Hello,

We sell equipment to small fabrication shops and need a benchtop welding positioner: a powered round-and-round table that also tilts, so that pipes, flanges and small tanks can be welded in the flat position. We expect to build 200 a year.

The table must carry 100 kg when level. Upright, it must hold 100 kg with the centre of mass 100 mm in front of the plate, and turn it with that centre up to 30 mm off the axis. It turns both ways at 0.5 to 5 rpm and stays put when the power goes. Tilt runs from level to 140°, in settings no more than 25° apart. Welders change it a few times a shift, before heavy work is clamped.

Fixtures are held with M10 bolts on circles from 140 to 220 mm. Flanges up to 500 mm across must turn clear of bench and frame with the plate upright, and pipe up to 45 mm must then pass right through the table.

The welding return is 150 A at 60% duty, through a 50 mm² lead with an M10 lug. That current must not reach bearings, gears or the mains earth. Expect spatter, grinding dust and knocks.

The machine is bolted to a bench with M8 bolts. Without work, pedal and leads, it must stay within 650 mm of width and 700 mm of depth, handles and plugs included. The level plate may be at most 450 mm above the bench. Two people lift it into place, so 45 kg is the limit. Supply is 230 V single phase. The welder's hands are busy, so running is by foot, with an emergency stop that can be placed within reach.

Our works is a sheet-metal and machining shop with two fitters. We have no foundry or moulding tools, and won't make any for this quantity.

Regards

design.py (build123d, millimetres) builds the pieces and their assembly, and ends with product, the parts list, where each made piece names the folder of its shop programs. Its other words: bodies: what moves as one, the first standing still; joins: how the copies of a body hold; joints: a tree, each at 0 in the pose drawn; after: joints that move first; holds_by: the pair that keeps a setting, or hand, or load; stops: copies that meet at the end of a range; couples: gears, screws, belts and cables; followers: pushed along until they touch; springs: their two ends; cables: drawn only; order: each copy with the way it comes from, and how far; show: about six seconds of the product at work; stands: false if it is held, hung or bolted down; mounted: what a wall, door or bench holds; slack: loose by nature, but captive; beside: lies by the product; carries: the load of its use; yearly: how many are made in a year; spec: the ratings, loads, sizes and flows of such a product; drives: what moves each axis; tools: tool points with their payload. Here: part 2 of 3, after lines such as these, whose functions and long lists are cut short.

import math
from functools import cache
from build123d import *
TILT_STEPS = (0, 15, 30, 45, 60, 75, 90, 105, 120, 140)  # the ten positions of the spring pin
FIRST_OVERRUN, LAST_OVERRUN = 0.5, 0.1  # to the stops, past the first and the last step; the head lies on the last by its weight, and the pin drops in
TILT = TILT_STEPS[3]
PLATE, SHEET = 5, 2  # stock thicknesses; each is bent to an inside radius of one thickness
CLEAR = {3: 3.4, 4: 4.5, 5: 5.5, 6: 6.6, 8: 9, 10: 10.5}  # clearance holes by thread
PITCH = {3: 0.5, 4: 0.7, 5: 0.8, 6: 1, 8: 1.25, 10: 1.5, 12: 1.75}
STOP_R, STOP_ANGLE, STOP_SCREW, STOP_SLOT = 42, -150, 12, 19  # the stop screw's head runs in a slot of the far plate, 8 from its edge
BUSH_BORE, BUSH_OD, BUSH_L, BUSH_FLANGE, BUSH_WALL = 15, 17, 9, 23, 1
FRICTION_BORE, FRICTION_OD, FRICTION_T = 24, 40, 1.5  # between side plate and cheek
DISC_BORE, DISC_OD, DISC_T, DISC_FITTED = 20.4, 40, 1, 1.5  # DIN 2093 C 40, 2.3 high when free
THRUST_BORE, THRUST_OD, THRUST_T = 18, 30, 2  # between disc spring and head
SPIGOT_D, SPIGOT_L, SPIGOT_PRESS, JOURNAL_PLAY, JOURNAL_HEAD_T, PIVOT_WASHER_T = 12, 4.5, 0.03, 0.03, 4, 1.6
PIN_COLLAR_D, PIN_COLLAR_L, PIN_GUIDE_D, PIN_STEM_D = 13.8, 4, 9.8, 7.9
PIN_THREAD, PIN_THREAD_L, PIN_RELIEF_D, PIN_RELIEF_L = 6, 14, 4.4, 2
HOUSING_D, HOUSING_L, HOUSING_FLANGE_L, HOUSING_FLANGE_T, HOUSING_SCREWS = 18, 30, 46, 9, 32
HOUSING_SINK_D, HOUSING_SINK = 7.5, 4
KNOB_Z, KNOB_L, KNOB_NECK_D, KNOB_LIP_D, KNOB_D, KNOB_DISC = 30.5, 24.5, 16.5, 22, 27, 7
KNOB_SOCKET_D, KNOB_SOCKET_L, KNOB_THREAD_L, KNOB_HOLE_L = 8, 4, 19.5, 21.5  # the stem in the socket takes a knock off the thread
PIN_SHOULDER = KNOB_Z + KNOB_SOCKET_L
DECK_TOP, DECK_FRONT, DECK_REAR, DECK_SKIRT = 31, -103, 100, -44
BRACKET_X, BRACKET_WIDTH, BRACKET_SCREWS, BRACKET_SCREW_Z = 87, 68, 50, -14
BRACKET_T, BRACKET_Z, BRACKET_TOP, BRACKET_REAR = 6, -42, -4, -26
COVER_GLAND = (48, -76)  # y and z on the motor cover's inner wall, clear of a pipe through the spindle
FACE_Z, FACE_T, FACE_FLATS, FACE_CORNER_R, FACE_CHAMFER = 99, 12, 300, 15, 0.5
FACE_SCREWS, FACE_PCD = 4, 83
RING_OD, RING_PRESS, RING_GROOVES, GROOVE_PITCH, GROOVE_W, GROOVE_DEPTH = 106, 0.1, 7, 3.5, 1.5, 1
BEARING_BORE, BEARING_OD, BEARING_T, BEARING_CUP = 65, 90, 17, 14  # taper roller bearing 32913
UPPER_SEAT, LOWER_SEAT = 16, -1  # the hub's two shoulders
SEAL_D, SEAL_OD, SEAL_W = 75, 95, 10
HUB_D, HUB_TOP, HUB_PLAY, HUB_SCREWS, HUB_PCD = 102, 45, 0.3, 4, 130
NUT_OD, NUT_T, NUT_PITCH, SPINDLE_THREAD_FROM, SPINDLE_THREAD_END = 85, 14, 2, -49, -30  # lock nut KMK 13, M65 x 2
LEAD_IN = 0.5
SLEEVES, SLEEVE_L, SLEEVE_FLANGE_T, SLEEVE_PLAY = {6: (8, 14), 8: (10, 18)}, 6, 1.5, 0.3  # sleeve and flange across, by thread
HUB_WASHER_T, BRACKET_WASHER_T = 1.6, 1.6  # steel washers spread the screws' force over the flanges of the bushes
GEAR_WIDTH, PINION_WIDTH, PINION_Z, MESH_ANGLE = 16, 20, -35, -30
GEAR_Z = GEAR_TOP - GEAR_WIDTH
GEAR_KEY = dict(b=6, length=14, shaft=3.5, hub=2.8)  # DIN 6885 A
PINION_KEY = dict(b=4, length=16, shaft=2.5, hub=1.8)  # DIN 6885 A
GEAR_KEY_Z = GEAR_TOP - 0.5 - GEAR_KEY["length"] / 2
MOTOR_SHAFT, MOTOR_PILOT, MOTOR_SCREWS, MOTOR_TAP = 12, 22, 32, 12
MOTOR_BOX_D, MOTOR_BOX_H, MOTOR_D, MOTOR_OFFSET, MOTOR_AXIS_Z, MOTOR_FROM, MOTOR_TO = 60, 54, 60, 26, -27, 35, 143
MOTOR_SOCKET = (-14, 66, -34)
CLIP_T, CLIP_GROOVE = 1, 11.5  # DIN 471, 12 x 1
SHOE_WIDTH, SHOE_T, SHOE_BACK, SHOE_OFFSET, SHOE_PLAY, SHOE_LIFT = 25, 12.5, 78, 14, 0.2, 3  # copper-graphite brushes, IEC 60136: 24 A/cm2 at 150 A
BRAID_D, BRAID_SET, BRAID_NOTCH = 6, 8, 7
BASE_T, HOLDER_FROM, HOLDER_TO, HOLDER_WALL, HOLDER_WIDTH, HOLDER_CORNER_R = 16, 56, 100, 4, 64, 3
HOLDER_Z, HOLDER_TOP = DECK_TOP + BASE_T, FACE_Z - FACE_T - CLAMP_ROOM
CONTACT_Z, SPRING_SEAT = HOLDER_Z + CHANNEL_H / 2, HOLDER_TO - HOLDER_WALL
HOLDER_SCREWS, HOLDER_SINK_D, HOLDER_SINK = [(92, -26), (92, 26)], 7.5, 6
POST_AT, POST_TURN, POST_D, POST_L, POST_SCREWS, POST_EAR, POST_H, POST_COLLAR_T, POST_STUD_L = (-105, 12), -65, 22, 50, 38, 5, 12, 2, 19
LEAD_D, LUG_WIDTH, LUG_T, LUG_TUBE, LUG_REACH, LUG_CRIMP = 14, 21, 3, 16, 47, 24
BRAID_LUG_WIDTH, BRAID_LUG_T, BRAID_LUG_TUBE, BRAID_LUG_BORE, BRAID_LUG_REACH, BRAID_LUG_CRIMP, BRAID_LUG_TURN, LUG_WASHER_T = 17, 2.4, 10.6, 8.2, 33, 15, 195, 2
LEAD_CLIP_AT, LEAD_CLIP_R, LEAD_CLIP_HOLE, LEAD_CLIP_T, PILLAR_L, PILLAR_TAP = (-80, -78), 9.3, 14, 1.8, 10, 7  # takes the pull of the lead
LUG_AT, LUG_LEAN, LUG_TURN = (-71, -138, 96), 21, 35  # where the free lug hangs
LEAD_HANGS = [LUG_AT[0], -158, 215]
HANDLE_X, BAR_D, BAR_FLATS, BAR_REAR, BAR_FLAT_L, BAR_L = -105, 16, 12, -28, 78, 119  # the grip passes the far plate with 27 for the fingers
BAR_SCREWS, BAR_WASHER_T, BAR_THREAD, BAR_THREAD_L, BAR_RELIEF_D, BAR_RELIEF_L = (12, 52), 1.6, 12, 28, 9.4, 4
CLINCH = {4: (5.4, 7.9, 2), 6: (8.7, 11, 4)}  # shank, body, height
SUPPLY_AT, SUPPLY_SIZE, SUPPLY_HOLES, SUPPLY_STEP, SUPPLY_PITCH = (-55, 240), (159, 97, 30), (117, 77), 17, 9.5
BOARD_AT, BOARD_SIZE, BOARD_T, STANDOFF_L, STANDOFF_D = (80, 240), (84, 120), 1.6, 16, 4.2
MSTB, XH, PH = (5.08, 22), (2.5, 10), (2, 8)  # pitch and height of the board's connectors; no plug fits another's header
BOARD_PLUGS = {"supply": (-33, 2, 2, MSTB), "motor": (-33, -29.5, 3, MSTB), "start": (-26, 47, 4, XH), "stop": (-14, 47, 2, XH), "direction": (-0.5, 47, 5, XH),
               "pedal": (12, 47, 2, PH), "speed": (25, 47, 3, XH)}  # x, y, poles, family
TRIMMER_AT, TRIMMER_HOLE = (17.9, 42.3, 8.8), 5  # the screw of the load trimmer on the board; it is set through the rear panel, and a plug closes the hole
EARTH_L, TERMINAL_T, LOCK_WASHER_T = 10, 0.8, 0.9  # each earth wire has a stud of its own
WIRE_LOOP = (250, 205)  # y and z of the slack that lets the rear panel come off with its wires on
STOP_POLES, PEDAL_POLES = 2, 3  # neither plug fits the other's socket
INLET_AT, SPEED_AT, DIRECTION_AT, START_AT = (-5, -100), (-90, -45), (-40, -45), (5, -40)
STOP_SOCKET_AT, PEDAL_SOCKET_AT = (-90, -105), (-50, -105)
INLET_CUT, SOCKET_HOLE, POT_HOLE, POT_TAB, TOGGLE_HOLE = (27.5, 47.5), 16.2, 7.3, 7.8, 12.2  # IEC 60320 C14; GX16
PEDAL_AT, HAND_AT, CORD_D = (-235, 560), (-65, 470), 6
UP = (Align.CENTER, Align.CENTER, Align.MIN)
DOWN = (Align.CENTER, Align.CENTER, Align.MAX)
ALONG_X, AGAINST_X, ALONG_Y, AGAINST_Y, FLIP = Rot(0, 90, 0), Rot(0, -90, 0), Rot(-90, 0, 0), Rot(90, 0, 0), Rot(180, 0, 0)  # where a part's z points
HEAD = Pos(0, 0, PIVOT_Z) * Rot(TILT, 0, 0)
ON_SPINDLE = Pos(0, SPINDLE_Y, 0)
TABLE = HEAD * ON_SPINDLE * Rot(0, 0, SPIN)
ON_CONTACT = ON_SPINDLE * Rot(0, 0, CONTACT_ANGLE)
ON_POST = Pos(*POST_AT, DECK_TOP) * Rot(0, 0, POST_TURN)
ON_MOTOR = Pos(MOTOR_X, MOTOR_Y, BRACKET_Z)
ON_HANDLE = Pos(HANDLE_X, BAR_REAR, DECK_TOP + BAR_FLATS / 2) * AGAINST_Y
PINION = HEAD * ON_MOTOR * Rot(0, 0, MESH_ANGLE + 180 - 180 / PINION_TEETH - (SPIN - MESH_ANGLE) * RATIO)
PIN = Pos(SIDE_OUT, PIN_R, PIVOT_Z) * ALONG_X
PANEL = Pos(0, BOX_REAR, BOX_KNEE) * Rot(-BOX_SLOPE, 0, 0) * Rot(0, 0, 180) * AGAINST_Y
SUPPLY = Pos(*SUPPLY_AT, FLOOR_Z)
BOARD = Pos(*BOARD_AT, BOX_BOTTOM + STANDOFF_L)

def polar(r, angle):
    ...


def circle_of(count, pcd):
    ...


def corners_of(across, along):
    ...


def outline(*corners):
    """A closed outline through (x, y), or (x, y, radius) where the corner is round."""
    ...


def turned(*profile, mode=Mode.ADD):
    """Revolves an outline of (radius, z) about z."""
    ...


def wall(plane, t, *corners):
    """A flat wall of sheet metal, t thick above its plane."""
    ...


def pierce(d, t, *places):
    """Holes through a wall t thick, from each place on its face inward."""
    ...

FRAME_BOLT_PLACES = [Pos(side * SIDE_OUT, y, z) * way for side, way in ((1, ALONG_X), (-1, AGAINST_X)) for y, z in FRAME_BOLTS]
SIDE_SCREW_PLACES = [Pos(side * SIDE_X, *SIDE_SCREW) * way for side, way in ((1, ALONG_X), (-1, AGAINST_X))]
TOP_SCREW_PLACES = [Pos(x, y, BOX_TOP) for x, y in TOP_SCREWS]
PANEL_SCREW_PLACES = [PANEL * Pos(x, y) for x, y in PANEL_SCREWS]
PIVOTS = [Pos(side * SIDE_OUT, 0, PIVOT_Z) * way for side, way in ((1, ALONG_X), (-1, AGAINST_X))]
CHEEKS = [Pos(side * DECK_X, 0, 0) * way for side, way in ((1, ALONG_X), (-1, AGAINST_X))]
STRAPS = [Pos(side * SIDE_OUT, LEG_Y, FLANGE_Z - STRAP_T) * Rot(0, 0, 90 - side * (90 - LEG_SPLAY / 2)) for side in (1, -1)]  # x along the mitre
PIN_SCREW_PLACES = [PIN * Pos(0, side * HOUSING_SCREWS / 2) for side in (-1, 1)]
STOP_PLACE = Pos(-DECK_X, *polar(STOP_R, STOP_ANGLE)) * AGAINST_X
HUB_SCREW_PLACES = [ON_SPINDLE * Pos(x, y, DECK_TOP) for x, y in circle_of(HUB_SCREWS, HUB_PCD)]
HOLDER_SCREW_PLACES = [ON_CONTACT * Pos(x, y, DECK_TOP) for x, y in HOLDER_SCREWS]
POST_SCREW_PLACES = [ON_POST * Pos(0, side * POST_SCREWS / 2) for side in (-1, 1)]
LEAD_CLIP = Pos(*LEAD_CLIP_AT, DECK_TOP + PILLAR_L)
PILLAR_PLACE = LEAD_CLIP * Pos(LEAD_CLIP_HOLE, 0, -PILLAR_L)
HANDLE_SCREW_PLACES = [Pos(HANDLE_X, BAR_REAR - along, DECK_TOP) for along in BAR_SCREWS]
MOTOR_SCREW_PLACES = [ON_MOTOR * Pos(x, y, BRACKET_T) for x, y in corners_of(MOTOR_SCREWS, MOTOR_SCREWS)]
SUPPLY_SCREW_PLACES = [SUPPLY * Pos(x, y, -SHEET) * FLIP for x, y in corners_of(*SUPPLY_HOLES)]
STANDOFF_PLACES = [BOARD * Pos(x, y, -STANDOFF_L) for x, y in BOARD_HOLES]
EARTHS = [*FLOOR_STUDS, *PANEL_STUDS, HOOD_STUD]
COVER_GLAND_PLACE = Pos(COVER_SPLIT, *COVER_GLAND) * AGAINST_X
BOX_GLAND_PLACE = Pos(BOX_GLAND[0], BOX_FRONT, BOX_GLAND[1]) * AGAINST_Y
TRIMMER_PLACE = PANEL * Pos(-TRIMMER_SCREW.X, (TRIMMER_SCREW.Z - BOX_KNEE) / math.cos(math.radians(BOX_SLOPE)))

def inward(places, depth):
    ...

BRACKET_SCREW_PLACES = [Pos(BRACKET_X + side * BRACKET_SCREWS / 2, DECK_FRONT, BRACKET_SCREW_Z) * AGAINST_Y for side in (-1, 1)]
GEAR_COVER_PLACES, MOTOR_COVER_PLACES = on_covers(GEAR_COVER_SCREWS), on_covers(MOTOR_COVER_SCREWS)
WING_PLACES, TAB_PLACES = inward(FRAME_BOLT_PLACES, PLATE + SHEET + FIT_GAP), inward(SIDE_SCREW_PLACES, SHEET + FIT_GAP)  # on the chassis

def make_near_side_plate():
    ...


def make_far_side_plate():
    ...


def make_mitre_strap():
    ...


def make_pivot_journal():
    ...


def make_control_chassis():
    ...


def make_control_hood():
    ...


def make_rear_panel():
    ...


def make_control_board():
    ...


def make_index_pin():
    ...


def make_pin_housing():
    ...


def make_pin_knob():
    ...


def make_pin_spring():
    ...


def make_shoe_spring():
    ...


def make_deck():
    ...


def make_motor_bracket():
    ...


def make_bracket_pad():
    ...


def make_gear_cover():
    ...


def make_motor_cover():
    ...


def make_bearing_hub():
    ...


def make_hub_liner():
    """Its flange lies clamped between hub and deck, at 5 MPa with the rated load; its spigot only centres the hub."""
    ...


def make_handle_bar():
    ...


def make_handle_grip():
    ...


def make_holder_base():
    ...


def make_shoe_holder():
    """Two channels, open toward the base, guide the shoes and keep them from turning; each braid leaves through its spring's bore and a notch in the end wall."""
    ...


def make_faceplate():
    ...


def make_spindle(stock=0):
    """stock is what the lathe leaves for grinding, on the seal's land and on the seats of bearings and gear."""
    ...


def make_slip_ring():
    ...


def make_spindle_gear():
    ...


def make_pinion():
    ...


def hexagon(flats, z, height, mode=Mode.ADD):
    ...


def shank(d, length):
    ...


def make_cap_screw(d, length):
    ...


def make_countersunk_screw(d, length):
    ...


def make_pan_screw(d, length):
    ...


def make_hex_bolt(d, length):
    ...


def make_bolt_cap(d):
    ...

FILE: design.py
@cache
def make_nut(d, flats, height):
    with BuildPart() as nut:
        hexagon(flats, 0, height)
        Cylinder(d / 2, height, align=UP, mode=Mode.SUBTRACT)
    return nut.part


@cache
def make_washer(bore, outside, height):
    with BuildPart() as washer:
        turned((bore / 2, 0), (outside / 2, 0), (outside / 2, height), (bore / 2, height))
    return washer.part


@cache
def make_disc_spring():
    with BuildPart() as disc:
        turned((DISC_OD / 2, 0), (DISC_OD / 2, DISC_T), (DISC_BORE / 2, DISC_FITTED), (DISC_BORE / 2, DISC_FITTED - DISC_T))
    return disc.part


@cache
def make_insulating_bush(d):
    bore, sleeve, flange = d / 2 + 0.1, SLEEVES[d][0] / 2, SLEEVES[d][1] / 2
    with BuildPart() as bush:
        turned((bore, -SLEEVE_L), (sleeve, -SLEEVE_L), (sleeve, 0), (flange, 0), (flange, SLEEVE_FLANGE_T), (bore, SLEEVE_FLANGE_T))
    return bush.part


@cache
def make_clinch_nut(d):
    spigot, body, height = CLINCH[d]
    with BuildPart() as nut:
        turned((d / 2, -0.9), (spigot / 2, -0.9), (spigot / 2, 0), (body / 2, 0), (body / 2, height), (d / 2, height))
    return nut.part


def make_trimmer_plug():
    with BuildPart() as plug:
        turned((0, 1.2), (4, 1.2, 0.5), (4, 0), (TRIMMER_HOLE / 2, 0), (TRIMMER_HOLE / 2, -4), (0, -4))
    return plug.part


@cache
def make_earth_stud():
    with BuildPart() as stud:
        turned((0, 0), (2, 0), (2, EARTH_L - 0.5), (1.5, EARTH_L), (0, EARTH_L))
    return stud.part


def make_key(b, length, **_):
    with BuildPart() as key:
        with BuildSketch():
            SlotOverall(length, b)
        extrude(amount=b)
        chamfer(key.faces().sort_by(Axis.Z)[0].edges() + key.faces().sort_by(Axis.Z)[-1].edges(), 0.25)
    return key.part


def make_circlip():
    inner = CLIP_GROOVE / 2
    with BuildPart() as clip:
        with BuildSketch():
            with Locations((0, 0.35)):
                Circle(inner + 1.45)
            with Locations((0, -0.6 * inner)):
                Rectangle(10, inner, align=(Align.CENTER, Align.MAX))
            Circle(inner + 3.3, mode=Mode.INTERSECT)
            Circle(inner, mode=Mode.SUBTRACT)
            Rectangle(3.3, 3 * inner, align=(Align.CENTER, Align.MAX), mode=Mode.SUBTRACT)
            with Locations((-3.35, -6.5), (3.35, -6.5)):
                Circle(0.85, mode=Mode.SUBTRACT)
        extrude(amount=CLIP_T)
    return clip.part


def make_lock_nut():
    with BuildPart() as nut:
        turned((BEARING_BORE / 2, 0), (NUT_OD / 2 - 3, 0), (NUT_OD / 2, -2), (NUT_OD / 2, -NUT_T), (BEARING_BORE / 2, -NUT_T))
        with PolarLocations(NUT_OD / 2, 4):
            Box(6, 7, NUT_T, align=DOWN, mode=Mode.SUBTRACT)  # for the hook spanner
    return nut.part


# ---- Bought: bearings, seal, gearmotor
RACE_ANGLE, ROLLER_LEAN, RACE_APEX, ROLLER_AT, ROLLER_D, ROLLERS = 13.2, 12.3, -169, 181.2, 5.7, 30


@cache
def make_bearing_cup():
    slope = math.tan(math.radians(RACE_ANGLE))
    with BuildPart() as cup:
        turned((0.04 - RACE_APEX * slope, 0), (BEARING_OD / 2, 0, 1), (BEARING_OD / 2, BEARING_CUP), (0.04 + (BEARING_CUP - RACE_APEX) * slope, BEARING_CUP))
    return cup.part


@cache
def make_bearing_cone():
    taper = math.radians(RACE_ANGLE - ROLLER_LEAN)
    length, low, high = 0.68 * BEARING_T, 0.13 * BEARING_T, 0.81 * BEARING_T
    r_low, r_high = [(z - RACE_APEX) * math.tan(math.radians(ROLLER_LEAN) - taper) + 0.05 for z in (low, high)]
    cage, flare = (BEARING_BORE + BEARING_OD) / 4 + 0.2 * ROLLER_D, 0.41 * BEARING_T * math.tan(math.radians(ROLLER_LEAN))
    with BuildPart() as cone:
        turned((cage - flare - 0.7, 1), (cage - flare, 1), (cage + flare, BEARING_T - 2), (cage + flare - 0.7, BEARING_T - 2))
        with Locations(*[Rot(0, 0, 360 * k / ROLLERS) * Pos(0, 0, RACE_APEX) * Rot(0, ROLLER_LEAN, 0) * Pos(0, 0, ROLLER_AT) for k in range(ROLLERS)]):
            Cone((ROLLER_AT - length / 2) * math.tan(taper), (ROLLER_AT + length / 2) * math.tan(taper), length)
        turned((BEARING_BORE / 2, 0), (r_low + 0.7, 0), (r_low + 0.7, low), (r_low, low), (r_high, high), (r_high + 2, high), (r_high + 2, BEARING_T), (BEARING_BORE / 2, BEARING_T, 1))
    return cone.part


def make_shaft_seal():
    section = [(9.3, 0), (10, 1), (10, 9), (9.3, 10), (7.6, 10), (7.2, 9.5), (7.2, 2.8), (3, 2.8), (2.5, 4.2), (3, 5.6), (3.6, 8), (3.6, 8.8), (3, 9.5), (2.3, 9.5), (0, 7.2), (2, 2.8), (2.2, 0)]
    with BuildPart() as seal:
        turned(*[(SEAL_D / 2 + r, z) for r, z in section])
    return seal.part


@cache
def make_pivot_bush():
    with BuildPart() as bush:
        turned((BUSH_BORE / 2, BUSH_WALL, 0.9), (BUSH_FLANGE / 2, BUSH_WALL), (BUSH_FLANGE / 2, 0), (BUSH_OD / 2, 0), (BUSH_OD / 2, BUSH_WALL - BUSH_L + 0.6),
               (BUSH_OD / 2 - 0.2, BUSH_WALL - BUSH_L), (BUSH_BORE / 2, BUSH_WALL - BUSH_L))
    return bush.part


def make_gearmotor():
    motor = Pos(MOTOR_OFFSET, 0, MOTOR_AXIS_Z) * ALONG_Y
    with BuildPart() as case:
        Cylinder(MOTOR_BOX_D / 2, MOTOR_BOX_H, align=DOWN)
        fillet(case.edges().sort_by(Axis.Z)[0], 5)
        Cylinder(MOTOR_PILOT / 2 - 0.03, 4, align=UP)
        with Locations(motor * Pos(0, 0, -28)):
            Cylinder(14, MOTOR_FROM + 28, align=UP)  # round the worm
        with Locations(motor * Pos(0, 0, MOTOR_FROM)):
            Cylinder(MOTOR_D / 2, 8, align=UP)
            Cylinder(MOTOR_D / 2 - 0.5, MOTOR_TO - MOTOR_FROM, align=UP)
        with Locations(motor * Pos(0, 0, MOTOR_TO)):
            Cylinder(MOTOR_D / 2, 12, align=DOWN)  # brush cap
        with Locations(MOTOR_SOCKET):
            Box(24, 22, 14, align=(Align.CENTER, Align.MAX, Align.CENTER))
            Box(10, 8, 9, align=(Align.CENTER, Align.MAX, Align.CENTER), mode=Mode.SUBTRACT)  # keyed socket
        pierce(15.1, 44, Pos(0, 0, 4))
        pierce(5, MOTOR_TAP, *[Pos(x, y) for x, y in corners_of(MOTOR_SCREWS, MOTOR_SCREWS)])
    return case.part


def make_gearmotor_shaft():
    r, low = MOTOR_SHAFT / 2, PINION_Z - BRACKET_Z
    high = low + PINION_WIDTH
    with BuildPart() as shaft:
        turned((0, -39.9), (7.5, -39.9), (7.5, low), (r, low), (r, high), (CLIP_GROOVE / 2, high), (CLIP_GROOVE / 2, high + 1.1), (r, high + 1.1), (r, high + 3), (r - LEAD_IN, high + 3.5), (0, high + 3.5))
        with BuildSketch(Plane.YZ.offset(r)):
            with Locations((0, (low + high) / 2)):
                SlotOverall(PINION_KEY["length"], PINION_KEY["b"], rotation=90)
        extrude(amount=-PINION_KEY["shaft"], mode=Mode.SUBTRACT)
    return shaft.part


def make_motor_plug():
    with BuildPart() as plug:
        Box(10.04, 9.04, 8, align=DOWN)
        Box(13, 11, 14, align=UP)
    return plug.part


# ---- Bought: electrics
@cache
def make_cable_lug():
    barrel = Pos(0, 0, LUG_TUBE / 2) * ALONG_X
    with BuildPart() as lug:
        wall(Plane.XY, LUG_T, (-12, -LUG_WIDTH / 2, 4), (12, -LUG_WIDTH / 2), (12, LUG_WIDTH / 2), (-12, LUG_WIDTH / 2, 4))
        pierce(CLEAR[10], LUG_T, Pos(0, 0, LUG_T))
        with BuildSketch(Plane.YZ.offset(12)):
            with Locations((0, LUG_T / 2)):
                RectangleRounded(LUG_WIDTH, LUG_T, 0.5)
        with BuildSketch(Plane.YZ.offset(21)):
            with Locations((0, LUG_TUBE / 2)):
                RectangleRounded(LUG_TUBE - 1, LUG_TUBE - 1, LUG_TUBE / 2 - 1)
        loft()
        with Locations(barrel * Pos(0, 0, 21)):
            Cylinder(LUG_TUBE / 2, LUG_REACH - 21, align=UP)
        with BuildSketch(Plane.YZ.offset(26)):  # the crimp
            with Locations((0, LUG_TUBE / 2)):
                RegularPolygon(LUG_WIDTH / 2, 6)
        extrude(amount=16)
        pierce(LEAD_D, LUG_CRIMP, barrel * Pos(0, 0, LUG_REACH))
    return lug.part


def make_braid_lug():
    half, palm, barrel = BRAID_LUG_WIDTH / 2, 11, BRAID_LUG_REACH - BRAID_LUG_CRIMP
    mouth = Pos(BRAID_LUG_REACH, 0, BRAID_LUG_TUBE / 2) * ALONG_X
    with BuildPart() as lug:
        wall(Plane.XY, BRAID_LUG_T, (-half, -half, 6), (palm, -half), (palm, half), (-half, half, 6))
        pierce(CLEAR[10], BRAID_LUG_T, Pos(0, 0, BRAID_LUG_T))
        with BuildSketch(Plane.YZ.offset(palm)):
            with Locations((0, BRAID_LUG_T / 2)):
                RectangleRounded(BRAID_LUG_WIDTH, BRAID_LUG_T, 0.5)
        with BuildSketch(Plane.YZ.offset(barrel)):
            with Locations((0, BRAID_LUG_TUBE / 2)):
                RectangleRounded(BRAID_LUG_TUBE - 1, BRAID_LUG_TUBE - 1, BRAID_LUG_TUBE / 2 - 1)
        loft()
        with Locations(mouth):
            Cylinder(BRAID_LUG_TUBE / 2, BRAID_LUG_CRIMP, align=DOWN)
        pierce(BRAID_LUG_BORE, BRAID_LUG_CRIMP - 1, mouth)
    return lug.part


@cache
def make_contact_shoe():
    with BuildPart() as shoe:
        Box(SHOE_BACK, SHOE_WIDTH, SHOE_T, align=(Align.MIN, Align.CENTER, Align.CENTER))
        with Locations((0, -SHOE_OFFSET)):
            Cylinder(RING_OD / 2, SHOE_T, mode=Mode.SUBTRACT)  # bedded to the slip ring
        pierce(BRAID_D, BRAID_SET, Pos(SHOE_BACK, 0) * ALONG_X)
    return shoe.part


def make_terminal_stud():
    collar, end = POST_H - POST_COLLAR_T, POST_H + POST_STUD_L
    with BuildPart() as stud:
        hexagon(14, 3, 4)  # moulded into the base
        turned((0, 3), (5, 3), (5, collar), (POST_D / 2 - 1, collar), (POST_D / 2 - 1, POST_H), (5, POST_H), (5, end - 1), (4, end), (0, end))
    return stud.part


def make_terminal_base():
    stud = make_terminal_stud()
    with BuildPart() as base:
        with BuildSketch():
            SlotOverall(POST_L, POST_D, rotation=90)
        extrude(amount=POST_EAR)
        Cylinder(POST_D / 2, POST_H - POST_COLLAR_T, align=UP)
        add(stud, mode=Mode.SUBTRACT)
        pierce(CLEAR[5], POST_EAR, *[Pos(0, side * POST_SCREWS / 2, POST_EAR) for side in (-1, 1)])
    return base.part


def make_lead_clip():
    with BuildPart() as clip:
        with BuildSketch(Plane.XZ):
            Rectangle(LEAD_CLIP_HOLE + 6, LEAD_CLIP_T, align=Align.MIN)
            with Locations((0, LEAD_CLIP_R)):
                Circle(LEAD_CLIP_R)
                Circle(LEAD_D / 2, mode=Mode.SUBTRACT)
        extrude(amount=6, both=True)
        pierce(CLEAR[5], LEAD_CLIP_T, Pos(LEAD_CLIP_HOLE, 0, LEAD_CLIP_T))
    return clip.part


def make_clip_pillar():
    with BuildPart() as pillar:
        hexagon(8, 0, PILLAR_L)
        turned((0, 0), (2.5, 0), *shank(5, 8))
        pierce(5, PILLAR_TAP, Pos(0, 0, PILLAR_L))
    return pillar.part


@cache
def make_ring_terminal():
    with BuildPart() as terminal:
        with BuildSketch():
            Circle(4.25)
            Rectangle(8, 3.4, align=(Align.MIN, Align.CENTER))
            Circle(2.15, mode=Mode.SUBTRACT)
        extrude(amount=TERMINAL_T)
        with Locations(Pos(7, 0, 2.2) * ALONG_X):
            Cylinder(2.2, 11, align=UP)
    return terminal.part


def supply_terminal(k):
    """L, N, earth, minus twice, plus twice."""
    return SUPPLY_SIZE[0] / 2 - SUPPLY_STEP / 2, 3 - SUPPLY_SIZE[1] / 2 + (k + 0.5) * SUPPLY_PITCH, SUPPLY_SIZE[2] - 10.5


def make_power_supply():
    length, width, height = SUPPLY_SIZE
    x, middle, top = supply_terminal(3)
    with BuildPart() as supply:
        Box(length, width, 1.5, align=UP)
        with Locations((-SUPPLY_STEP / 2, 0, 0)):
            Box(length - SUPPLY_STEP, width, height, align=UP)
        with Locations((x - 1, middle, 0)):
            Box(SUPPLY_STEP - 2, 7 * SUPPLY_PITCH, top - 2.5, align=UP)
            with GridLocations(0, SUPPLY_PITCH, 1, 8):
                Box(SUPPLY_STEP - 2, 1.5, height - 5, align=UP)
        with Locations(*[supply_terminal(k) for k in range(7)]):
            Cylinder(3.3, 2.5, align=DOWN)
        with Locations((-SUPPLY_STEP / 2, 0, height)):
            with GridLocations(8, 0, 16, 1):
                Box(4, width - 20, 2, mode=Mode.SUBTRACT)
        pierce(3, 3, *[Pos(x, y) * FLIP for x, y in corners_of(*SUPPLY_HOLES)])
    return supply.part


INLET_TABS = {"earth": (0, -11.5), "live": (-4, 17.5), "neutral": (4, 17.5)}
ROCKER_AT, ROCKER_SWING, INLET_DEPTH = (0, 14, 2), 18, 32


def make_mains_inlet():
    with BuildPart() as inlet:
        with BuildSketch():
            RectangleRounded(31, 51.5, 2)
        extrude(amount=3)
        with BuildSketch():
            RectangleRounded(INLET_CUT[0] - 0.4, INLET_CUT[1] - 0.4, 2.3)
        extrude(amount=8 - INLET_DEPTH)
        with BuildSketch(Plane.XY.offset(3)):
            with Locations((0, -13.5)):
                Polygon((-12.3, -8.3), (12.3, -8.3), (12.3, 3.3), (7.3, 8.3), (-7.3, 8.3), (-12.3, 3.3), align=None)
        extrude(amount=-16.5, mode=Mode.SUBTRACT)
        with Locations((-7, -15.5, -14), (7, -15.5, -14), (0, -11.5, -14)):
            Box(2, 4, 15.5, align=UP)
        with Locations(*[(x, y, -INLET_DEPTH) for x, y in INLET_TABS.values()]):
            Box(0.8, 4.8, 9, align=UP)
        with Locations((0, ROCKER_AT[1], 3)):
            Box(19.2, 13, 18, mode=Mode.SUBTRACT)
        with BuildSketch(Plane.XZ):  # snaps
            for side in (-1, 1):
                Polygon((side * (INLET_CUT[0] / 2 - 0.5), -SHEET - 0.1), (side * (INLET_CUT[0] / 2 + 0.7), -SHEET - 0.1), (side * (INLET_CUT[0] / 2 - 0.5), -SHEET - 7), align=None)
        extrude(amount=4, both=True)
        with BuildSketch(Plane.XY.offset(3)):  # fuse drawer
            Rectangle(24, 8)
            Rectangle(23, 7, mode=Mode.SUBTRACT)
        extrude(amount=-1.5, mode=Mode.SUBTRACT)
    return inlet.part


def make_mains_rocker():
    with BuildPart() as rocker:
        with BuildSketch(Plane.XZ):
            Polygon((-8.8, 3.2), (0, 1.8), (8.8, 3.2), (8.2, -3), (-8.2, -3), align=None)
        extrude(amount=6.4, both=True)
    return rocker.part


POT_LUGS = [(x, -17.5, -3.5) for x in (-5, 0, 5)]


def make_potentiometer():
    with BuildPart() as pot:
        turned((0, -8.5), (8.25, -8.5, 0.8), (8.25, 0), (3.5, 0), (3.5, 7), (3.05, 7), (3.05, -1.5), (0, -1.5))
        with Locations((0, -6, -2.6)):
            Box(14, 12, 1.4)
        with Locations(*POT_LUGS):
            Box(2.2, 8, 0.5, align=(Align.CENTER, Align.MIN, Align.CENTER))
        with Locations((POT_TAB, 0, 0.5)):
            Box(0.9, 2.4, 2)  # locating tab
    return pot.part


def make_potentiometer_shaft():
    with BuildPart() as shaft:
        turned((0, -1.4), (3, -1.4), (3, 19.5), (2.5, 20), (0, 20))
        with Locations((0, 4.5, 8)):
            Box(6, 6, 12, align=UP, mode=Mode.SUBTRACT)
    return shaft.part


def make_speed_knob():
    with BuildPart() as knob:
        with BuildSketch():
            Circle(15)
            with PolarLocations(15.3, 18):
                Circle(1.6, mode=Mode.SUBTRACT)
        extrude(amount=18)
        Cylinder(12.5, 4, align=UP, mode=Mode.SUBTRACT)
        with BuildSketch():
            Circle(3)
            with Locations((0, 4.5)):
                Rectangle(6, 6, mode=Mode.SUBTRACT)
        extrude(amount=15, mode=Mode.SUBTRACT)
        with Locations((0, 8, 18)):
            Box(1.2, 9, 0.8, mode=Mode.SUBTRACT)  # pointer
    return knob.part


TOGGLE_TABS, TOGGLE_PIVOT, TOGGLE_SWING = [(x, y, -28) for y in (-5.25, 5.25) for x in (0, -9.5, 9.5)], 7.8, 26  # each pole's common first


def make_direction_switch():
    with BuildPart() as switch:
        Box(29, 19, 20, align=DOWN)
        turned((0, 0), (6, 0), (6, 11.2), (5.2, 12), (4.35, 12), (4.35, 3.4), (0, 3.4))
        with Locations(*TOGGLE_TABS):
            Box(0.8, 6.3, 8, align=UP)
    return switch.part


def make_direction_lever():
    with BuildPart() as lever:
        Sphere(4.3)
        Cone(2, 2.5, 14.5, align=UP)
        with Locations((0, 0, 14.5)):
            Sphere(2.6)
    return lever.part


BUTTON_TABS, BUTTON_TRAVEL = [(x, y, -33) for x, y in ((-4, 0), (4, 0), (0, -4), (0, 4))], 2.5


def make_start_switch():
    with BuildPart() as switch:
        turned((0, -26), (7, -26), (7, -15), (8, -15), (8, 0), (9, 0), (9, 1.2), (8.2, 2), (6.05, 2), (6.05, -3), (0, -3))
        with Locations(*BUTTON_TABS):
            Box(0.5, 2.8, 7, align=UP)
    return switch.part


def make_start_button():
    with BuildPart() as button:
        turned((0, -0.5), (6, -0.5), (6, 2.3, 0.3), (0, 2.3))
    return button.part


SOCKET_PCD, PLUG_END = 7.6, 40


def socket_cups(poles):
    return [(*polar(SOCKET_PCD / 2, 90 + (k + 0.5) * 360 / poles), -12) for k in range(poles)]


def make_round_socket(poles):
    with BuildPart() as socket:
        turned((0, -7.5), (8, -7.5), (8, -2.5), (9.5, -2.5), (9.5, 0), (8, 0), (8, 11.5), (6.6, 11.5), (6.6, 1), (0, 1))
        with Locations(*socket_cups(poles)):
            Cylinder(1, 21.5, align=UP)
        with Locations((0, 6.6, 1)):
            Box(2.2, 1.2, 11, align=UP, mode=Mode.SUBTRACT)  # keyway
    return socket.part


def make_round_plug(poles):
    with BuildPart() as plug:
        turned((0, 1), (6.45, 1), (6.45, 11.5), (8, 11.5), (8, 5), (9.5, 5), (9.5, 15), (8.5, 15), (8.5, 28), (6, 33), (6, PLUG_END), (0, PLUG_END))
        with Locations(*[(x, y, 1) for x, y, _ in socket_cups(poles)]):
            Cylinder(1.03, 9, align=UP, mode=Mode.SUBTRACT)
    return plug.part


GLAND_OUT, GLAND_IN = 21, -7


@cache
def make_cable_gland():
    with BuildPart() as gland:
        hexagon(15, 0, 5)
        hexagon(15, 6, 7.5)
        turned((0, GLAND_IN), (6, GLAND_IN), (6, 13.5), (7.2, 13.5), (7.2, GLAND_OUT, 3), (0, GLAND_OUT))
        pierce(CORD_D, GLAND_OUT - GLAND_IN, Pos(0, 0, GLAND_OUT))
    return gland.part


def make_board_plug(name):
    _, _, poles, (pitch, height) = BOARD_PLUGS[name]
    width = pitch * (poles + 0.8)
    with BuildPart() as plug:
        Box(width, 1.7 * pitch + 1, 0.6 * height, align=UP)
        Box(width - 1.5, 1.7 * pitch, height, align=UP)
    return plug.part


PEDAL_WIDTH, PEDAL_LENGTH, HOOD_HEIGHT, PEDAL_HINGE, PEDAL_SWING = 130, 230, 125, (0, -10, 26), 5


def make_pedal_base():
    with BuildPart() as base:
        with BuildSketch():
            Polygon((-PEDAL_WIDTH / 2, -PEDAL_LENGTH / 2 - 15), (PEDAL_WIDTH / 2, -PEDAL_LENGTH / 2 - 15), (PEDAL_WIDTH / 2, 5), (45, 5), (45, PEDAL_LENGTH / 2 - 15), (-45, PEDAL_LENGTH / 2 - 15), (-45, 5), (-PEDAL_WIDTH / 2, 5), align=None)
        extrude(amount=5)
        with Locations((0, 5, 0)):
            Box(90, PEDAL_LENGTH / 2 - 20, 35, align=(Align.CENTER, Align.MIN, Align.MIN))  # switch chamber
        with Locations((0, PEDAL_HINGE[1], 0)):
            Box(60, 8, PEDAL_HINGE[2] + 2, align=UP)
        with Locations(Pos(*PEDAL_HINGE) * ALONG_X):
            Cylinder(2, 80)
        with Locations(Pos(0, PEDAL_LENGTH / 2 - 15, 15) * ALONG_Y):
            Cylinder(7, 15, align=UP)  # gland
    return base.part


def make_pedal_hood():
    half, front = PEDAL_WIDTH / 2, -PEDAL_LENGTH / 2 - 15
    with BuildPart() as hood:
        extrude(Plane.XZ.offset(-5) * outline((-half, 5), (half, 5), (half, HOOD_HEIGHT, 55), (-half, HOOD_HEIGHT, 55)), 5 - front, dir=(0, -1, 0))
        extrude(Plane.XZ * outline((4 - half, 5), (half - 4, 5), (half - 4, HOOD_HEIGHT - 4, 51), (4 - half, HOOD_HEIGHT - 4, 51)), -front, dir=(0, -1, 0), mode=Mode.SUBTRACT)
        extrude(Plane.XZ.offset(-5) * outline((-45, 35), (45, 35), (45, 58, 15), (-45, 58, 15)), PEDAL_LENGTH / 2 - 20, dir=(0, 1, 0))  # lid of the switch chamber
    return hood.part


def make_pedal_treadle():
    with BuildPart() as treadle:
        with Locations((0, -3, 19)):
            Box(80, 112, 14, align=(Align.CENTER, Align.MAX, Align.MIN))
            Box(60.4, 109, 11, align=(Align.CENTER, Align.MAX, Align.MIN), mode=Mode.SUBTRACT)
        with Locations(Pos(*PEDAL_HINGE) * ALONG_X):
            Cylinder(2.05, 80, mode=Mode.SUBTRACT)
    return treadle.part


HAND_SIZE, HAND_HEIGHT, STOP_TRAVEL, HAND_GLAND = 68, 53, 5, (0, -54, 14)


def make_hand_control():
    with BuildPart() as box:
        with BuildSketch():
            RectangleRounded(HAND_SIZE, HAND_SIZE, 5)
        extrude(amount=HAND_HEIGHT)
        fillet(box.edges().group_by(Axis.Z)[-1], 2)
        turned((9.1, HAND_HEIGHT), (14.75, HAND_HEIGHT), (14.75, HAND_HEIGHT + 11, 1.2), (9.1, HAND_HEIGHT + 11))
        with Locations(Pos(*HAND_GLAND) * ALONG_Y):
            Cylinder(9, 21, align=UP)
    return box.part


def make_stop_button():
    with BuildPart() as button:
        turned((0, STOP_TRAVEL), (9, STOP_TRAVEL), (9, 20), (20, 20, 1.5), (20, 39, 9), (0, 39))
    return button.part


SHOES = [HEAD * ON_CONTACT * Pos(0, side * SHOE_OFFSET, CONTACT_Z) * way for side, way in ((1, Location()), (-1, FLIP))]
POST = HEAD * ON_POST
INNER_LUG, BRAID_LUG = POST * Pos(0, 0, POST_H), POST * Pos(0, 0, POST_H + LUG_T) * Rot(0, 0, BRAID_LUG_TURN)
INSIDE_CHEEKS = [HEAD * place * FLIP for place in inward(CHEEKS, PLATE)]
FREE_LUG = Pos(*LUG_AT) * Rot(LUG_LEAN, 0, 0) * Rot(0, 0, LUG_TURN + 90) * AGAINST_X
INLET, START = PANEL * Pos(*INLET_AT), PANEL * Pos(*START_AT)
SPEED, DIRECTION = PANEL * Pos(*SPEED_AT, -SHEET), PANEL * Pos(*DIRECTION_AT, -SHEET)
SOCKETS = [PANEL * Pos(*at, -SHEET) for at in (STOP_SOCKET_AT, PEDAL_SOCKET_AT)]
MOTOR_PLUG = HEAD * ON_MOTOR * Pos(*MOTOR_SOCKET) * ALONG_Y
PEDAL, HAND = Pos(*PEDAL_AT) * Rot(0, 0, 225), Pos(*HAND_AT) * Rot(0, 0, 45)
PLUGS = {name: BOARD * Pos(x, y, BOARD_T) * Rot(0, 0, 90 if family == MSTB else 0) for name, (x, y, _, family) in BOARD_PLUGS.items()}
BEARINGS = [HEAD * ON_SPINDLE * Pos(0, 0, UPPER_SEAT), HEAD * ON_SPINDLE * Pos(0, 0, LOWER_SEAT) * FLIP]
GLANDS = [BOX_GLAND_PLACE, HEAD * COVER_GLAND_PLACE]

if __name__ == "__main__":
    assembly = Compound(children=[
        Location() * make_near_side_plate(),  # Near side plate-1
        Location() * make_far_side_plate(),  # Far side plate-1
        *[place * make_mitre_strap() for place in STRAPS],  # Mitre strap
        *[place * make_pivot_journal() for place in inward(PIVOTS, PLATE)],  # Pivot journal
        *[place * make_washer(8.4, 16, PIVOT_WASHER_T) for place in PIVOTS],  # Pivot washer
        *[place * make_hex_bolt(8, 16) for place in inward(PIVOTS, -PIVOT_WASHER_T)],  # Pivot bolt
        *[place * make_bolt_cap(8) for place in inward(PIVOTS, -PIVOT_WASHER_T)],  # Pivot cap
        *[place * make_hex_bolt(6, 16) for place in FRAME_BOLT_PLACES],  # Frame bolt
        *[place * make_bolt_cap(6) for place in FRAME_BOLT_PLACES],  # Frame cap
        PIN * make_pin_housing(),  # Pin housing-1
        PIN * make_index_pin(),  # Index pin-1
        PIN * Pos(0, 0, PIN_COLLAR_L) * make_pin_spring(),  # Pin spring-1
        PIN * Pos(0, 0, KNOB_Z) * make_pin_knob(),  # Pin knob-1
        *[place * make_cap_screw(4, 10) for place in inward(PIN_SCREW_PLACES, HOUSING_SINK - HOUSING_FLANGE_T)],  # Housing screw
        Location() * make_control_chassis(),  # Control chassis-1
        Location() * make_control_hood(),  # Control hood-1
        Location() * make_rear_panel(),  # Rear panel-1
        *[place * FLIP * make_clinch_nut(6) for place in inward(WING_PLACES, SHEET)],  # Clinch nut M6
        *[place * FLIP * make_clinch_nut(4) for place in inward(TAB_PLACES, SHEET) + inward(PANEL_SCREW_PLACES + TOP_SCREW_PLACES, 2 * SHEET)],  # Clinch nut M4
        *[place * make_cap_screw(4, 8) for place in SIDE_SCREW_PLACES + PANEL_SCREW_PLACES + TOP_SCREW_PLACES],  # Box screw
        SUPPLY * make_power_supply(),  # Power supply-1
        *[place * make_cap_screw(3, 4) for place in SUPPLY_SCREW_PLACES],  # Supply screw
        *[place * make_washer(3, STANDOFF_D, STANDOFF_L) for place in STANDOFF_PLACES],  # Standoff
        BOARD * make_control_board(),  # Control board-1
        *[place * make_pan_screw(3, 6) for place in inward(STANDOFF_PLACES, -STANDOFF_L - BOARD_T)],  # Board screw
        PLUGS["supply"] * make_board_plug("supply"),  # Power connector-1
        PLUGS["motor"] * make_board_plug("motor"),  # Motor connector-1
        PLUGS["stop"] * make_board_plug("stop"),  # Two-pole connector-1
        PLUGS["pedal"] * make_board_plug("pedal"),  # Pedal connector-1
        PLUGS["speed"] * make_board_plug("speed"),  # Three-pole connector-1
        PLUGS["start"] * make_board_plug("start"),  # Four-pole connector-1
        PLUGS["direction"] * make_board_plug("direction"),  # Five-pole connector-1
        *[place * make_earth_stud() for place in inward(EARTHS, SHEET)],  # Earth stud
        *[place * make_ring_terminal() for place in EARTHS],  # Earth terminal
        *[place * make_washer(4.1, 7.6, LOCK_WASHER_T) for place in inward(EARTHS, -TERMINAL_T)],  # Lock washer
        *[place * make_nut(4, 7, 3.2) for place in inward(EARTHS, -TERMINAL_T - LOCK_WASHER_T)],  # Earth nut
        INLET * make_mains_inlet(),  # Mains inlet-1
        INLET * Pos(*ROCKER_AT) * Rot(0, -ROCKER_SWING / 2, 0) * make_mains_rocker(),  # Mains rocker-1
        SPEED * make_potentiometer(),  # Speed potentiometer-1
        SPEED * make_potentiometer_shaft(),  # Potentiometer shaft-1
        SPEED * Pos(0, 0, SHEET) * make_nut(7, 10, 2.5),  # Potentiometer nut-1
        SPEED * Pos(0, 0, 5) * make_speed_knob(),  # Speed knob-1
        DIRECTION * make_direction_switch(),  # Direction switch-1
        DIRECTION * Pos(0, 0, TOGGLE_PIVOT) * Rot(0, -TOGGLE_SWING / 2, 0) * make_direction_lever(),  # Direction lever-1
        DIRECTION * Pos(0, 0, SHEET) * make_nut(12, 14, 2.5),  # Switch nut-1
        START * make_start_switch(),  # Start switch-1
        START * make_start_button(),  # Start button-1
        SOCKETS[0] * make_round_socket(STOP_POLES),  # Stop socket-1
        SOCKETS[1] * make_round_socket(PEDAL_POLES),  # Pedal socket-1
        *[place * make_nut(16, 18, 2) for place in (START * Pos(0, 0, -SHEET) * FLIP, *inward(SOCKETS, -SHEET))],  # Panel nut
        SOCKETS[0] * make_round_plug(STOP_POLES),  # Stop plug-1
        SOCKETS[1] * make_round_plug(PEDAL_POLES),  # Pedal plug-1
        TRIMMER_PLACE * make_trimmer_plug(),  # Trimmer plug-1
        *[place * make_cable_gland() for place in GLANDS],  # Cable gland
        *[place * FLIP * make_nut(12, 18, 5) for place in inward(GLANDS, SHEET)],  # Gland nut
        PEDAL * make_pedal_base(),  # Pedal base-1
        PEDAL * make_pedal_hood(),  # Pedal hood-1
        PEDAL * make_pedal_treadle(),  # Pedal treadle-1
        HAND * make_hand_control(),  # Hand control-1
        HAND * Pos(0, 0, HAND_HEIGHT) * make_stop_button(),  # Stop button-1
        HEAD * make_deck(),  # Deck-1
        *[HEAD * place * make_pivot_bush() for place in CHEEKS],  # Pivot bush
        *[HEAD * place * make_washer(FRICTION_BORE, FRICTION_OD, FRICTION_T) for place in CHEEKS],  # Friction washer
        *[place * make_disc_spring() for place in INSIDE_CHEEKS],  # Disc spring
        *[place * make_washer(THRUST_BORE, THRUST_OD, THRUST_T) for place in inward(INSIDE_CHEEKS, -DISC_FITTED)],  # Thrust washer
        HEAD * STOP_PLACE * make_cap_screw(STOP_SCREW, 20),  # Stop screw-1
        HEAD * STOP_PLACE * Pos(0, 0, -PLATE) * FLIP * make_nut(STOP_SCREW, 18, 10.8),  # Stop nut-1
        HEAD * ON_SPINDLE * make_hub_liner(),  # Hub liner-1
        HEAD * ON_SPINDLE * make_bearing_hub(),  # Bearing hub-1
        *[HEAD * place * make_insulating_bush(8) for place in HUB_SCREW_PLACES],  # Hub bush

        *[HEAD * place * make_washer(8.4, 16, HUB_WASHER_T) for place in inward(HUB_SCREW_PLACES, -SLEEVE_FLANGE_T)],  # Hub washer
        *[HEAD * place * make_cap_screw(8, 20) for place in inward(HUB_SCREW_PLACES, -SLEEVE_FLANGE_T - HUB_WASHER_T)],  # Hub screw
        *[place * make_bearing_cup() for place in BEARINGS],  # Bearing cup
        *[place * make_bearing_cone() for place in BEARINGS],  # Bearing cone
        HEAD * ON_SPINDLE * Pos(0, 0, HUB_TOP) * FLIP * make_shaft_seal(),  # Shaft seal-1
        TABLE * make_spindle(),  # Spindle-1
        TABLE * make_slip_ring(),  # Slip ring-1
        TABLE * make_faceplate(),  # Faceplate-1
        *[TABLE * Pos(x, y, FACE_Z) * make_countersunk_screw(8, 25) for x, y in circle_of(FACE_SCREWS, FACE_PCD)],  # Faceplate screw
        TABLE * Pos(BEARING_BORE / 2 - GEAR_KEY["shaft"], 0, GEAR_KEY_Z) * ALONG_X * make_key(**GEAR_KEY),  # Gear key-1
        TABLE * Pos(0, 0, GEAR_Z) * make_spindle_gear(),  # Spindle gear-1
        TABLE * Pos(0, 0, GEAR_Z) * make_lock_nut(),  # Lock nut-1
        HEAD * make_motor_bracket(),  # Motor bracket-1
        HEAD * Pos(BRACKET_X, DECK_FRONT + PLATE, BRACKET_SCREW_Z) * ALONG_Y * make_bracket_pad(),  # Bracket pad-1
        *[HEAD * place * make_insulating_bush(6) for place in BRACKET_SCREW_PLACES],  # Bracket bush
        *[HEAD * place * make_washer(6.4, 12, BRACKET_WASHER_T) for place in inward(BRACKET_SCREW_PLACES, -SLEEVE_FLANGE_T)],  # Bracket washer
        *[HEAD * place * make_cap_screw(6, 16) for place in inward(BRACKET_SCREW_PLACES, -SLEEVE_FLANGE_T - BRACKET_WASHER_T)],  # Bracket screw
        HEAD * ON_MOTOR * make_gearmotor(),  # Gearmotor-1
        PINION * make_gearmotor_shaft(),  # Gearmotor shaft-1
        MOTOR_PLUG * make_motor_plug(),  # Motor plug-1
        *[HEAD * place * make_countersunk_screw(5, 16) for place in MOTOR_SCREW_PLACES],  # Motor screw
        PINION * Pos(MOTOR_SHAFT / 2 - PINION_KEY["shaft"], 0, PINION_Z - BRACKET_Z + PINION_WIDTH / 2) * ALONG_X * make_key(**PINION_KEY),  # Pinion key-1
        PINION * Pos(0, 0, PINION_Z - BRACKET_Z) * make_pinion(),  # Pinion-1
        PINION * Pos(0, 0, PINION_Z - BRACKET_Z + PINION_WIDTH) * make_circlip(),  # Circlip-1
        HEAD * make_gear_cover(),  # Gear cover-1
        HEAD * make_motor_cover(),  # Motor cover-1
        *[HEAD * place * make_cap_screw(4, 8) for place in GEAR_COVER_PLACES + MOTOR_COVER_PLACES],  # Cover screw
        HEAD * ON_HANDLE * make_handle_bar(),  # Handle bar-1
        HEAD * ON_HANDLE * Pos(0, 0, BAR_L) * make_handle_grip(),  # Handle grip-1
        *[HEAD * place * make_washer(5.1, 8.8, BAR_WASHER_T) for place in inward(HANDLE_SCREW_PLACES, -BAR_FLATS)],  # Handle washer
        *[HEAD * place * make_cap_screw(5, 20) for place in inward(HANDLE_SCREW_PLACES, -BAR_FLATS - BAR_WASHER_T)],  # Handle screw
        HEAD * ON_CONTACT * make_holder_base(),  # Holder base-1
        HEAD * ON_CONTACT * make_shoe_holder(),  # Shoe holder-1
        *[HEAD * place * make_cap_screw(4, 30) for place in inward(HOLDER_SCREW_PLACES, DECK_TOP + HOLDER_SINK - HOLDER_TOP)],  # Holder screw
        *[place * make_contact_shoe() for place in SHOES],  # Contact shoe
        *[place * Pos(SHOE_BACK, 0) * ALONG_X * make_shoe_spring() for place in SHOES],  # Shoe spring
        POST * make_terminal_base(),  # Terminal base-1
        POST * make_terminal_stud(),  # Terminal stud-1
        *[HEAD * place * make_cap_screw(5, 10) for place in inward(POST_SCREW_PLACES, -POST_EAR)],  # Terminal screw
        *[place * make_cable_lug() for place in (INNER_LUG, FREE_LUG)],  # Cable lug
        BRAID_LUG * make_braid_lug(),  # Braid lug-1
        BRAID_LUG * Pos(0, 0, BRAID_LUG_T) * make_washer(10.5, 20, LUG_WASHER_T),  # Lug washer-1
        BRAID_LUG * Pos(0, 0, BRAID_LUG_T + LUG_WASHER_T) * make_nut(10, 16, 8.4),  # Lug nut-1
        HEAD * PILLAR_PLACE * make_clip_pillar(),  # Clip pillar-1
        HEAD * LEAD_CLIP * make_lead_clip(),  # Lead clip-1
        HEAD * PILLAR_PLACE * Pos(0, 0, PILLAR_L + LEAD_CLIP_T) * make_cap_screw(5, 8),  # Clip screw-1
    ])


def point(place, *at):
    """Where a point of a placed part lies in the product."""
    return [round(v, 4) for v in (place * Pos(*(at or (0, 0, 0)))).position]


def way(place, *direction):
    """Where a direction of a placed part points in the product."""
    return [round(v, 6) for v in ((place * Pos(*direction)).position - place.position).normalized()]


def copies(name, first, last=None):
    return [f"{name}-{k}" for k in (range(first, last + 1) if last else range(1, first + 1))]


def thread(male, d, start, end, pitch=None):
    return {"male": male, "d": d, "pitch": pitch or PITCH[d], "from": list(start), "to": list(end)}


def tapped(d, depth, places):
    return [thread(False, d, point(place), point(place, 0, 0, -depth)) for place in places]


def made(name, material, finish, **more):
    return {name: {"folder": name.lower().replace(" ", "_"), "material": material, "finish": finish, **more}}


def bought(name, title, material, finish, grams, **more):
    return {name: {"bought": title, "material": material, "finish": finish, "grams": grams, **more}}


def round_connector(name, poles):
    metal = "zinc alloy, nickel plated", "nickel"
    return {**bought(f"{name} socket", f"GX aviation connector, 16 mm panel socket, {poles} pins, 125 V, 7 A", *metal, 12, threads=[thread(True, 16, (0, 0, 0), (0, 0, 11.5), 1)]),
            **bought(f"{name} plug", f"GX aviation plug GX16-{poles}, {poles} contacts, 200 V, 7 A", *metal, 23, threads=[thread(False, 16, (0, 0, 5), (0, 0, 11.5), 1)])}


def put(names, place, direction, travel):
    return {"put": [names] if isinstance(names, str) else names, "from": way(place, *direction), "travel": travel}


def each(name, places, travel, first=1, direction=(0, 0, 1)):
    """One step for each copy, along its own axis."""
    return [put(f"{name}-{k}", place, direction, travel) for k, place in enumerate(places, first)]


def earthed(first, last):
    """Ring terminals, lock washers and nuts go on a row of studs."""
    return [put(copies(name, first, last), EARTHS[first - 1], OUT, EARTH_L) for name in ("Earth terminal", "Lock washer", "Earth nut")]


def tilted(step, trail=0):
    """The head at one of its steps. The free end of the lead hangs down, or trails by an angle where it comes near the bench."""
    return {"tilt": step - TILT, "lead end": TILT - step - trail}


def stop(body, place, at, direction):
    return [body, point(place, *at), way(place, *direction)]


def wire(d, colour, *stops):
    return {"d": d, "finish": f"{colour} rubber", "through": list(stops)}


TILT_RANGE = [TILT_STEPS[0] - FIRST_OVERRUN - TILT, TILT_STEPS[-1] + LAST_OVERRUN - TILT]
WORLD, OUT, IN = Location(), (0, 0, 1), (0, 0, -1)
BLACK, STEEL, COPPER = "#1b1b1e paint", "structural steel S355", "copper"  # S355MC, the cold-forming grade, which takes a bend radius of one thickness
GEARMOTOR = "worm gear motor 24 V 60 W, 20 rpm, 10 N m, self-locking, 12 mm keyed shaft"
BEARING = "taper roller bearing 32913, 65 x 90 x 17"
INLET_UNIT = "IEC appliance inlet with switch and fuse, C14, 10 A, snap-in, 2 mm"
POT_UNIT = "rotary potentiometer 16 mm, 10k linear, D shaft 20, M7"
TOGGLE_UNIT = "short-bat toggle switch, 12 mm bush, on-off-on, two poles, 10 A 250 V"
POST_UNIT = "insulated terminal stud M10, 250 A, on a base for two M5 screws"
BUTTON_UNIT = "panel push button 16 mm, momentary, flush, 3 A, lit 24 V"
PEDAL_UNIT = "foot switch, momentary, 10 A 250 V, with guard hood and lead"
HAND_UNIT = "emergency stop station 68 x 68, 40 mm head, 1 NC, with lead"
CONNECTORS = [f"{name} connector-1" for name in ("Power", "Motor", "Pedal", "Two-pole", "Three-pole", "Four-pole", "Five-pole")]


def plug_pin(name, k):
    """The top of pole k of a connector on the board."""
    _, _, poles, (pitch, height) = BOARD_PLUGS[name]
    return stop("frame", PLUGS[name], ((k - (poles - 1) / 2) * pitch, 0, height), IN)


def supply_pin(k, direction=IN):
    return stop("frame", SUPPLY, supply_terminal(k), direction)


def inlet_tab(name):
    return stop("frame", INLET, (*INLET_TABS[name], -INLET_DEPTH), IN)


def earth_lug(number, leaves=True):
    return stop("frame", EARTHS[number - 1], (18, 0, 2.2), (1 if leaves else -1, 0, 0))


def looped(d, colour, start, end):
    """A wire from the rear panel, with slack."""
    return wire(d, colour, start, stop("frame", WORLD, (end[1][0], *WIRE_LOOP), (0, -1, 0)), end)


def braid(k, bow):
    """From a shoe, through its spring, in a bow over the deck to the terminal."""
    shoe, along = SHOES[k - 1], (1, 0, 0)
    return wire(BRAID_D, "black", stop(f"shoe {k}", shoe, (SHOE_BACK - BRAID_SET, 0, 0), along), stop("head", shoe, (HOLDER_TO, 0, 0), along), stop("head", HEAD, (*bow, CONTACT_Z), (-1, -0.7, 0)),
                *[stop("head", BRAID_LUG, (x, 0, BRAID_LUG_TUBE / 2), (-1, 0, 0)) for x in (BRAID_LUG_REACH, BRAID_LUG_REACH - BRAID_SET)])


# Rails:
#   230 V, 1.7 A at most: C14 inlet, its 3.15 A slow fuse and two-pole switch, 1.5 mm2 to the supply.
#   Earth, 1.5 mm2: inlet to the rear panel, rear panel to the chassis, and from there to the supply and to the hood. The board's 0 V is bonded to the chassis at one standoff.
#   24 V, 6.5 A: supply to the board, 1.5 mm2, fused 6.3 A there; the stop circuit, relays and lamp take 75 mA through a 0.5 A fuse of their own. 12 V, 30 mA: a regulator on the board, behind the stop button, through the pedal to the speed regulator.
#   Welding return, 150 A at 60%: faceplate, slip ring, two shoes with 16 mm2 braids, terminal, 50 mm2 lead. Table, hub, gears and contact are insulated from the earthed deck.
# Gearmotor, 3.8 A rated: a MOSFET chops the 24 V, relay K2 reverses it; 2 x 1 mm2, screened, through two glands, with a loop for the tilt. The worm is its brake.
# A shunt measures its current: the regulator makes up for the drop in the winding, so that 0.5 rpm holds under load, and limits the current to 5.7 A, its peak torque.
# Stop button on the hand control: normally closed; it takes the supply from the regulator, and drops K1, which lies in the motor's lead and holds itself only after a fresh start.
# Direction switch: one pole feeds K2, the other drops K1 on the way through the middle, so that the motor is never reversed under power.
# Pedal: feeds the regulator while it is held, with a soft start. Potentiometer: speed. Start button: K1, and its lamp shows that K1 is in.
CABLES = [
    wire(LEAD_D, "black", stop("head", INNER_LUG, (LUG_REACH - LUG_CRIMP, 0, LUG_TUBE / 2), (1, 0, 0)), stop("head", INNER_LUG, (LUG_REACH, 0, LUG_TUBE / 2), (1, 0, 0)),
         stop("head", HEAD * LEAD_CLIP, (0, 0, LEAD_CLIP_R), (0, -1, 0)), stop("head", HEAD, (-87, -128, 60), (0.2, -1, 0.1)), stop("head", WORLD, LEAD_HANGS, (0.1, -0.3, -1)),
         stop("lug", FREE_LUG, (LUG_REACH, 0, LUG_TUBE / 2), (-1, 0, 0)), stop("lug", FREE_LUG, (LUG_REACH - LUG_CRIMP, 0, LUG_TUBE / 2), (-1, 0, 0))),
    braid(1, (-120, 64)), braid(2, (-118, 84)),
    wire(CORD_D, "black", stop("frame", PLUGS["motor"], (0, 0, MSTB[1]), OUT), stop("frame", WORLD, (-20, 225, 190), (-0.6, 0, 1)),
         stop("frame", GLANDS[0], (0, 0, GLAND_IN - 3), OUT), stop("frame", GLANDS[0], (0, 0, GLAND_OUT), OUT), stop("frame", WORLD, (-58, 110, 196), (-0.4, 0, -1)),
         stop("frame", WORLD, (-95, 112, 165), (-1, 0.1, 0)), stop("frame", WORLD, (-128, 118, 200), (0, 0.1, 1)), stop("head", HEAD, (-70, COVER_GLAND[0], COVER_GLAND[1] - 4), (1, 0, 0)),
         stop("head", GLANDS[1], (0, 0, GLAND_OUT), IN), stop("head", GLANDS[1], (0, 0, GLAND_IN), IN), stop("head", MOTOR_PLUG, (0, 0, 14), IN)),
    looped(2.8, "brown", inlet_tab("live"), supply_pin(0)),
    looped(2.8, "blue", inlet_tab("neutral"), supply_pin(1)),
    wire(2.8, "green", inlet_tab("earth"), stop("frame", PANEL, (12, -116, -48), (1, 0, 0.2)), earth_lug(4, False)),
    wire(2.8, "green", earth_lug(5), stop("frame", WORLD, (-122, 315, 125), (0, -0.7, 1)), stop("frame", WORLD, (-100, *WIRE_LOOP), (0.2, -1, 0)), stop("frame", WORLD, (-85, 255, 110), (0, 1, -1)), earth_lug(1, False)),
    wire(2.8, "green", earth_lug(2), stop("frame", WORLD, (40, 296, 50), (0, -1, 1)), stop("frame", WORLD, (32, 240, 85), (-0.3, -1, 0)), supply_pin(2)),
    wire(2.8, "green", earth_lug(3), stop("frame", WORLD, (-126, 303, 65), (-0.4, -0.1, 1)), earth_lug(6, False)),
    *[wire(2.8, colour, supply_pin(k, OUT), stop("frame", SUPPLY, (supply_terminal(k)[0] + 16, supply_terminal(k)[1] - 4, 62), (1, -0.3, 0)), plug_pin("supply", pole))
      for colour, k, pole in (("red", 5, 1), ("black", 4, 0))],
    *[looped(1.4, "grey", stop("frame", socket, cup, IN), plug_pin(name, k)) for socket, name, poles in zip(SOCKETS, ("stop", "pedal"), (STOP_POLES, PEDAL_POLES))
      for k, cup in enumerate(socket_cups(poles)[1::-1])],
    *[looped(1.4, "white", stop("frame", DIRECTION, tab, IN), plug_pin("direction", k)) for k, tab in enumerate(TOGGLE_TABS[:-1])],
    *[looped(1.4, "yellow", stop("frame", SPEED, lug, (0, -1, 0)), plug_pin("speed", k)) for k, lug in enumerate(POT_LUGS)],
    *[looped(1.4, "orange", stop("frame", START, tab, IN), plug_pin("start", k)) for k, tab in enumerate(BUTTON_TABS)],
    wire(CORD_D, "black", stop("frame", SOCKETS[0], (0, 0, PLUG_END), OUT), stop("frame", WORLD, (45, 425, 30), (-1, 0, -0.8)), stop("frame", HAND, HAND_GLAND, (0, 1, 0))),
    wire(CORD_D, "grey", stop("frame", SOCKETS[1], (0, 0, PLUG_END), OUT), stop("frame", WORLD, (0, 405, 30), (-1, -0.1, -0.6)), stop("frame", WORLD, (-80, 405, CORD_D / 2), (-1, 0.2, 0)),
         stop("frame", PEDAL, (0, PEDAL_LENGTH / 2, 15), (0, -1, 0))),
]

product = {
    "name": "Benchtop welding positioner kg",
    "yearly": 200,
    "pieces": {
        **made("Near side plate", STEEL, BLACK, threads=tapped(4, PLATE, PIN_SCREW_PLACES)),
        **made("Far side plate", STEEL, BLACK),
        **made("Mitre strap", STEEL, BLACK),
        **made("Pivot journal", "alloy steel 42CrMo4", "bright steel"),
        **made("Pin housing", "aluminium 6061-T6", "#2c2c30 paint"),
        **made("Index pin", "alloy steel 42CrMo4", "bright steel", threads=[thread(True, PIN_THREAD, (0, 0, PIN_SHOULDER + PIN_RELIEF_L), (0, 0, PIN_SHOULDER + PIN_THREAD_L))]),
        **made("Pin spring", "spring steel", "blackened steel"),
        **made("Pin knob", "phenolic laminate", "#2c2c30 plastic", threads=[thread(False, PIN_THREAD, (0, 0, KNOB_SOCKET_L), (0, 0, KNOB_THREAD_L))]),
        **made("Control chassis", "steel DC01", BLACK),
        **made("Control hood", "steel DC01", BLACK),
        **made("Rear panel", "steel DC01", BLACK),
        **made("Control board", "FR4", "green"),
        **made("Deck", STEEL, BLACK),
        **made("Bearing hub", STEEL, "zinc steel"),
        **made("Hub liner", "phenolic laminate", "dark brown plastic"),
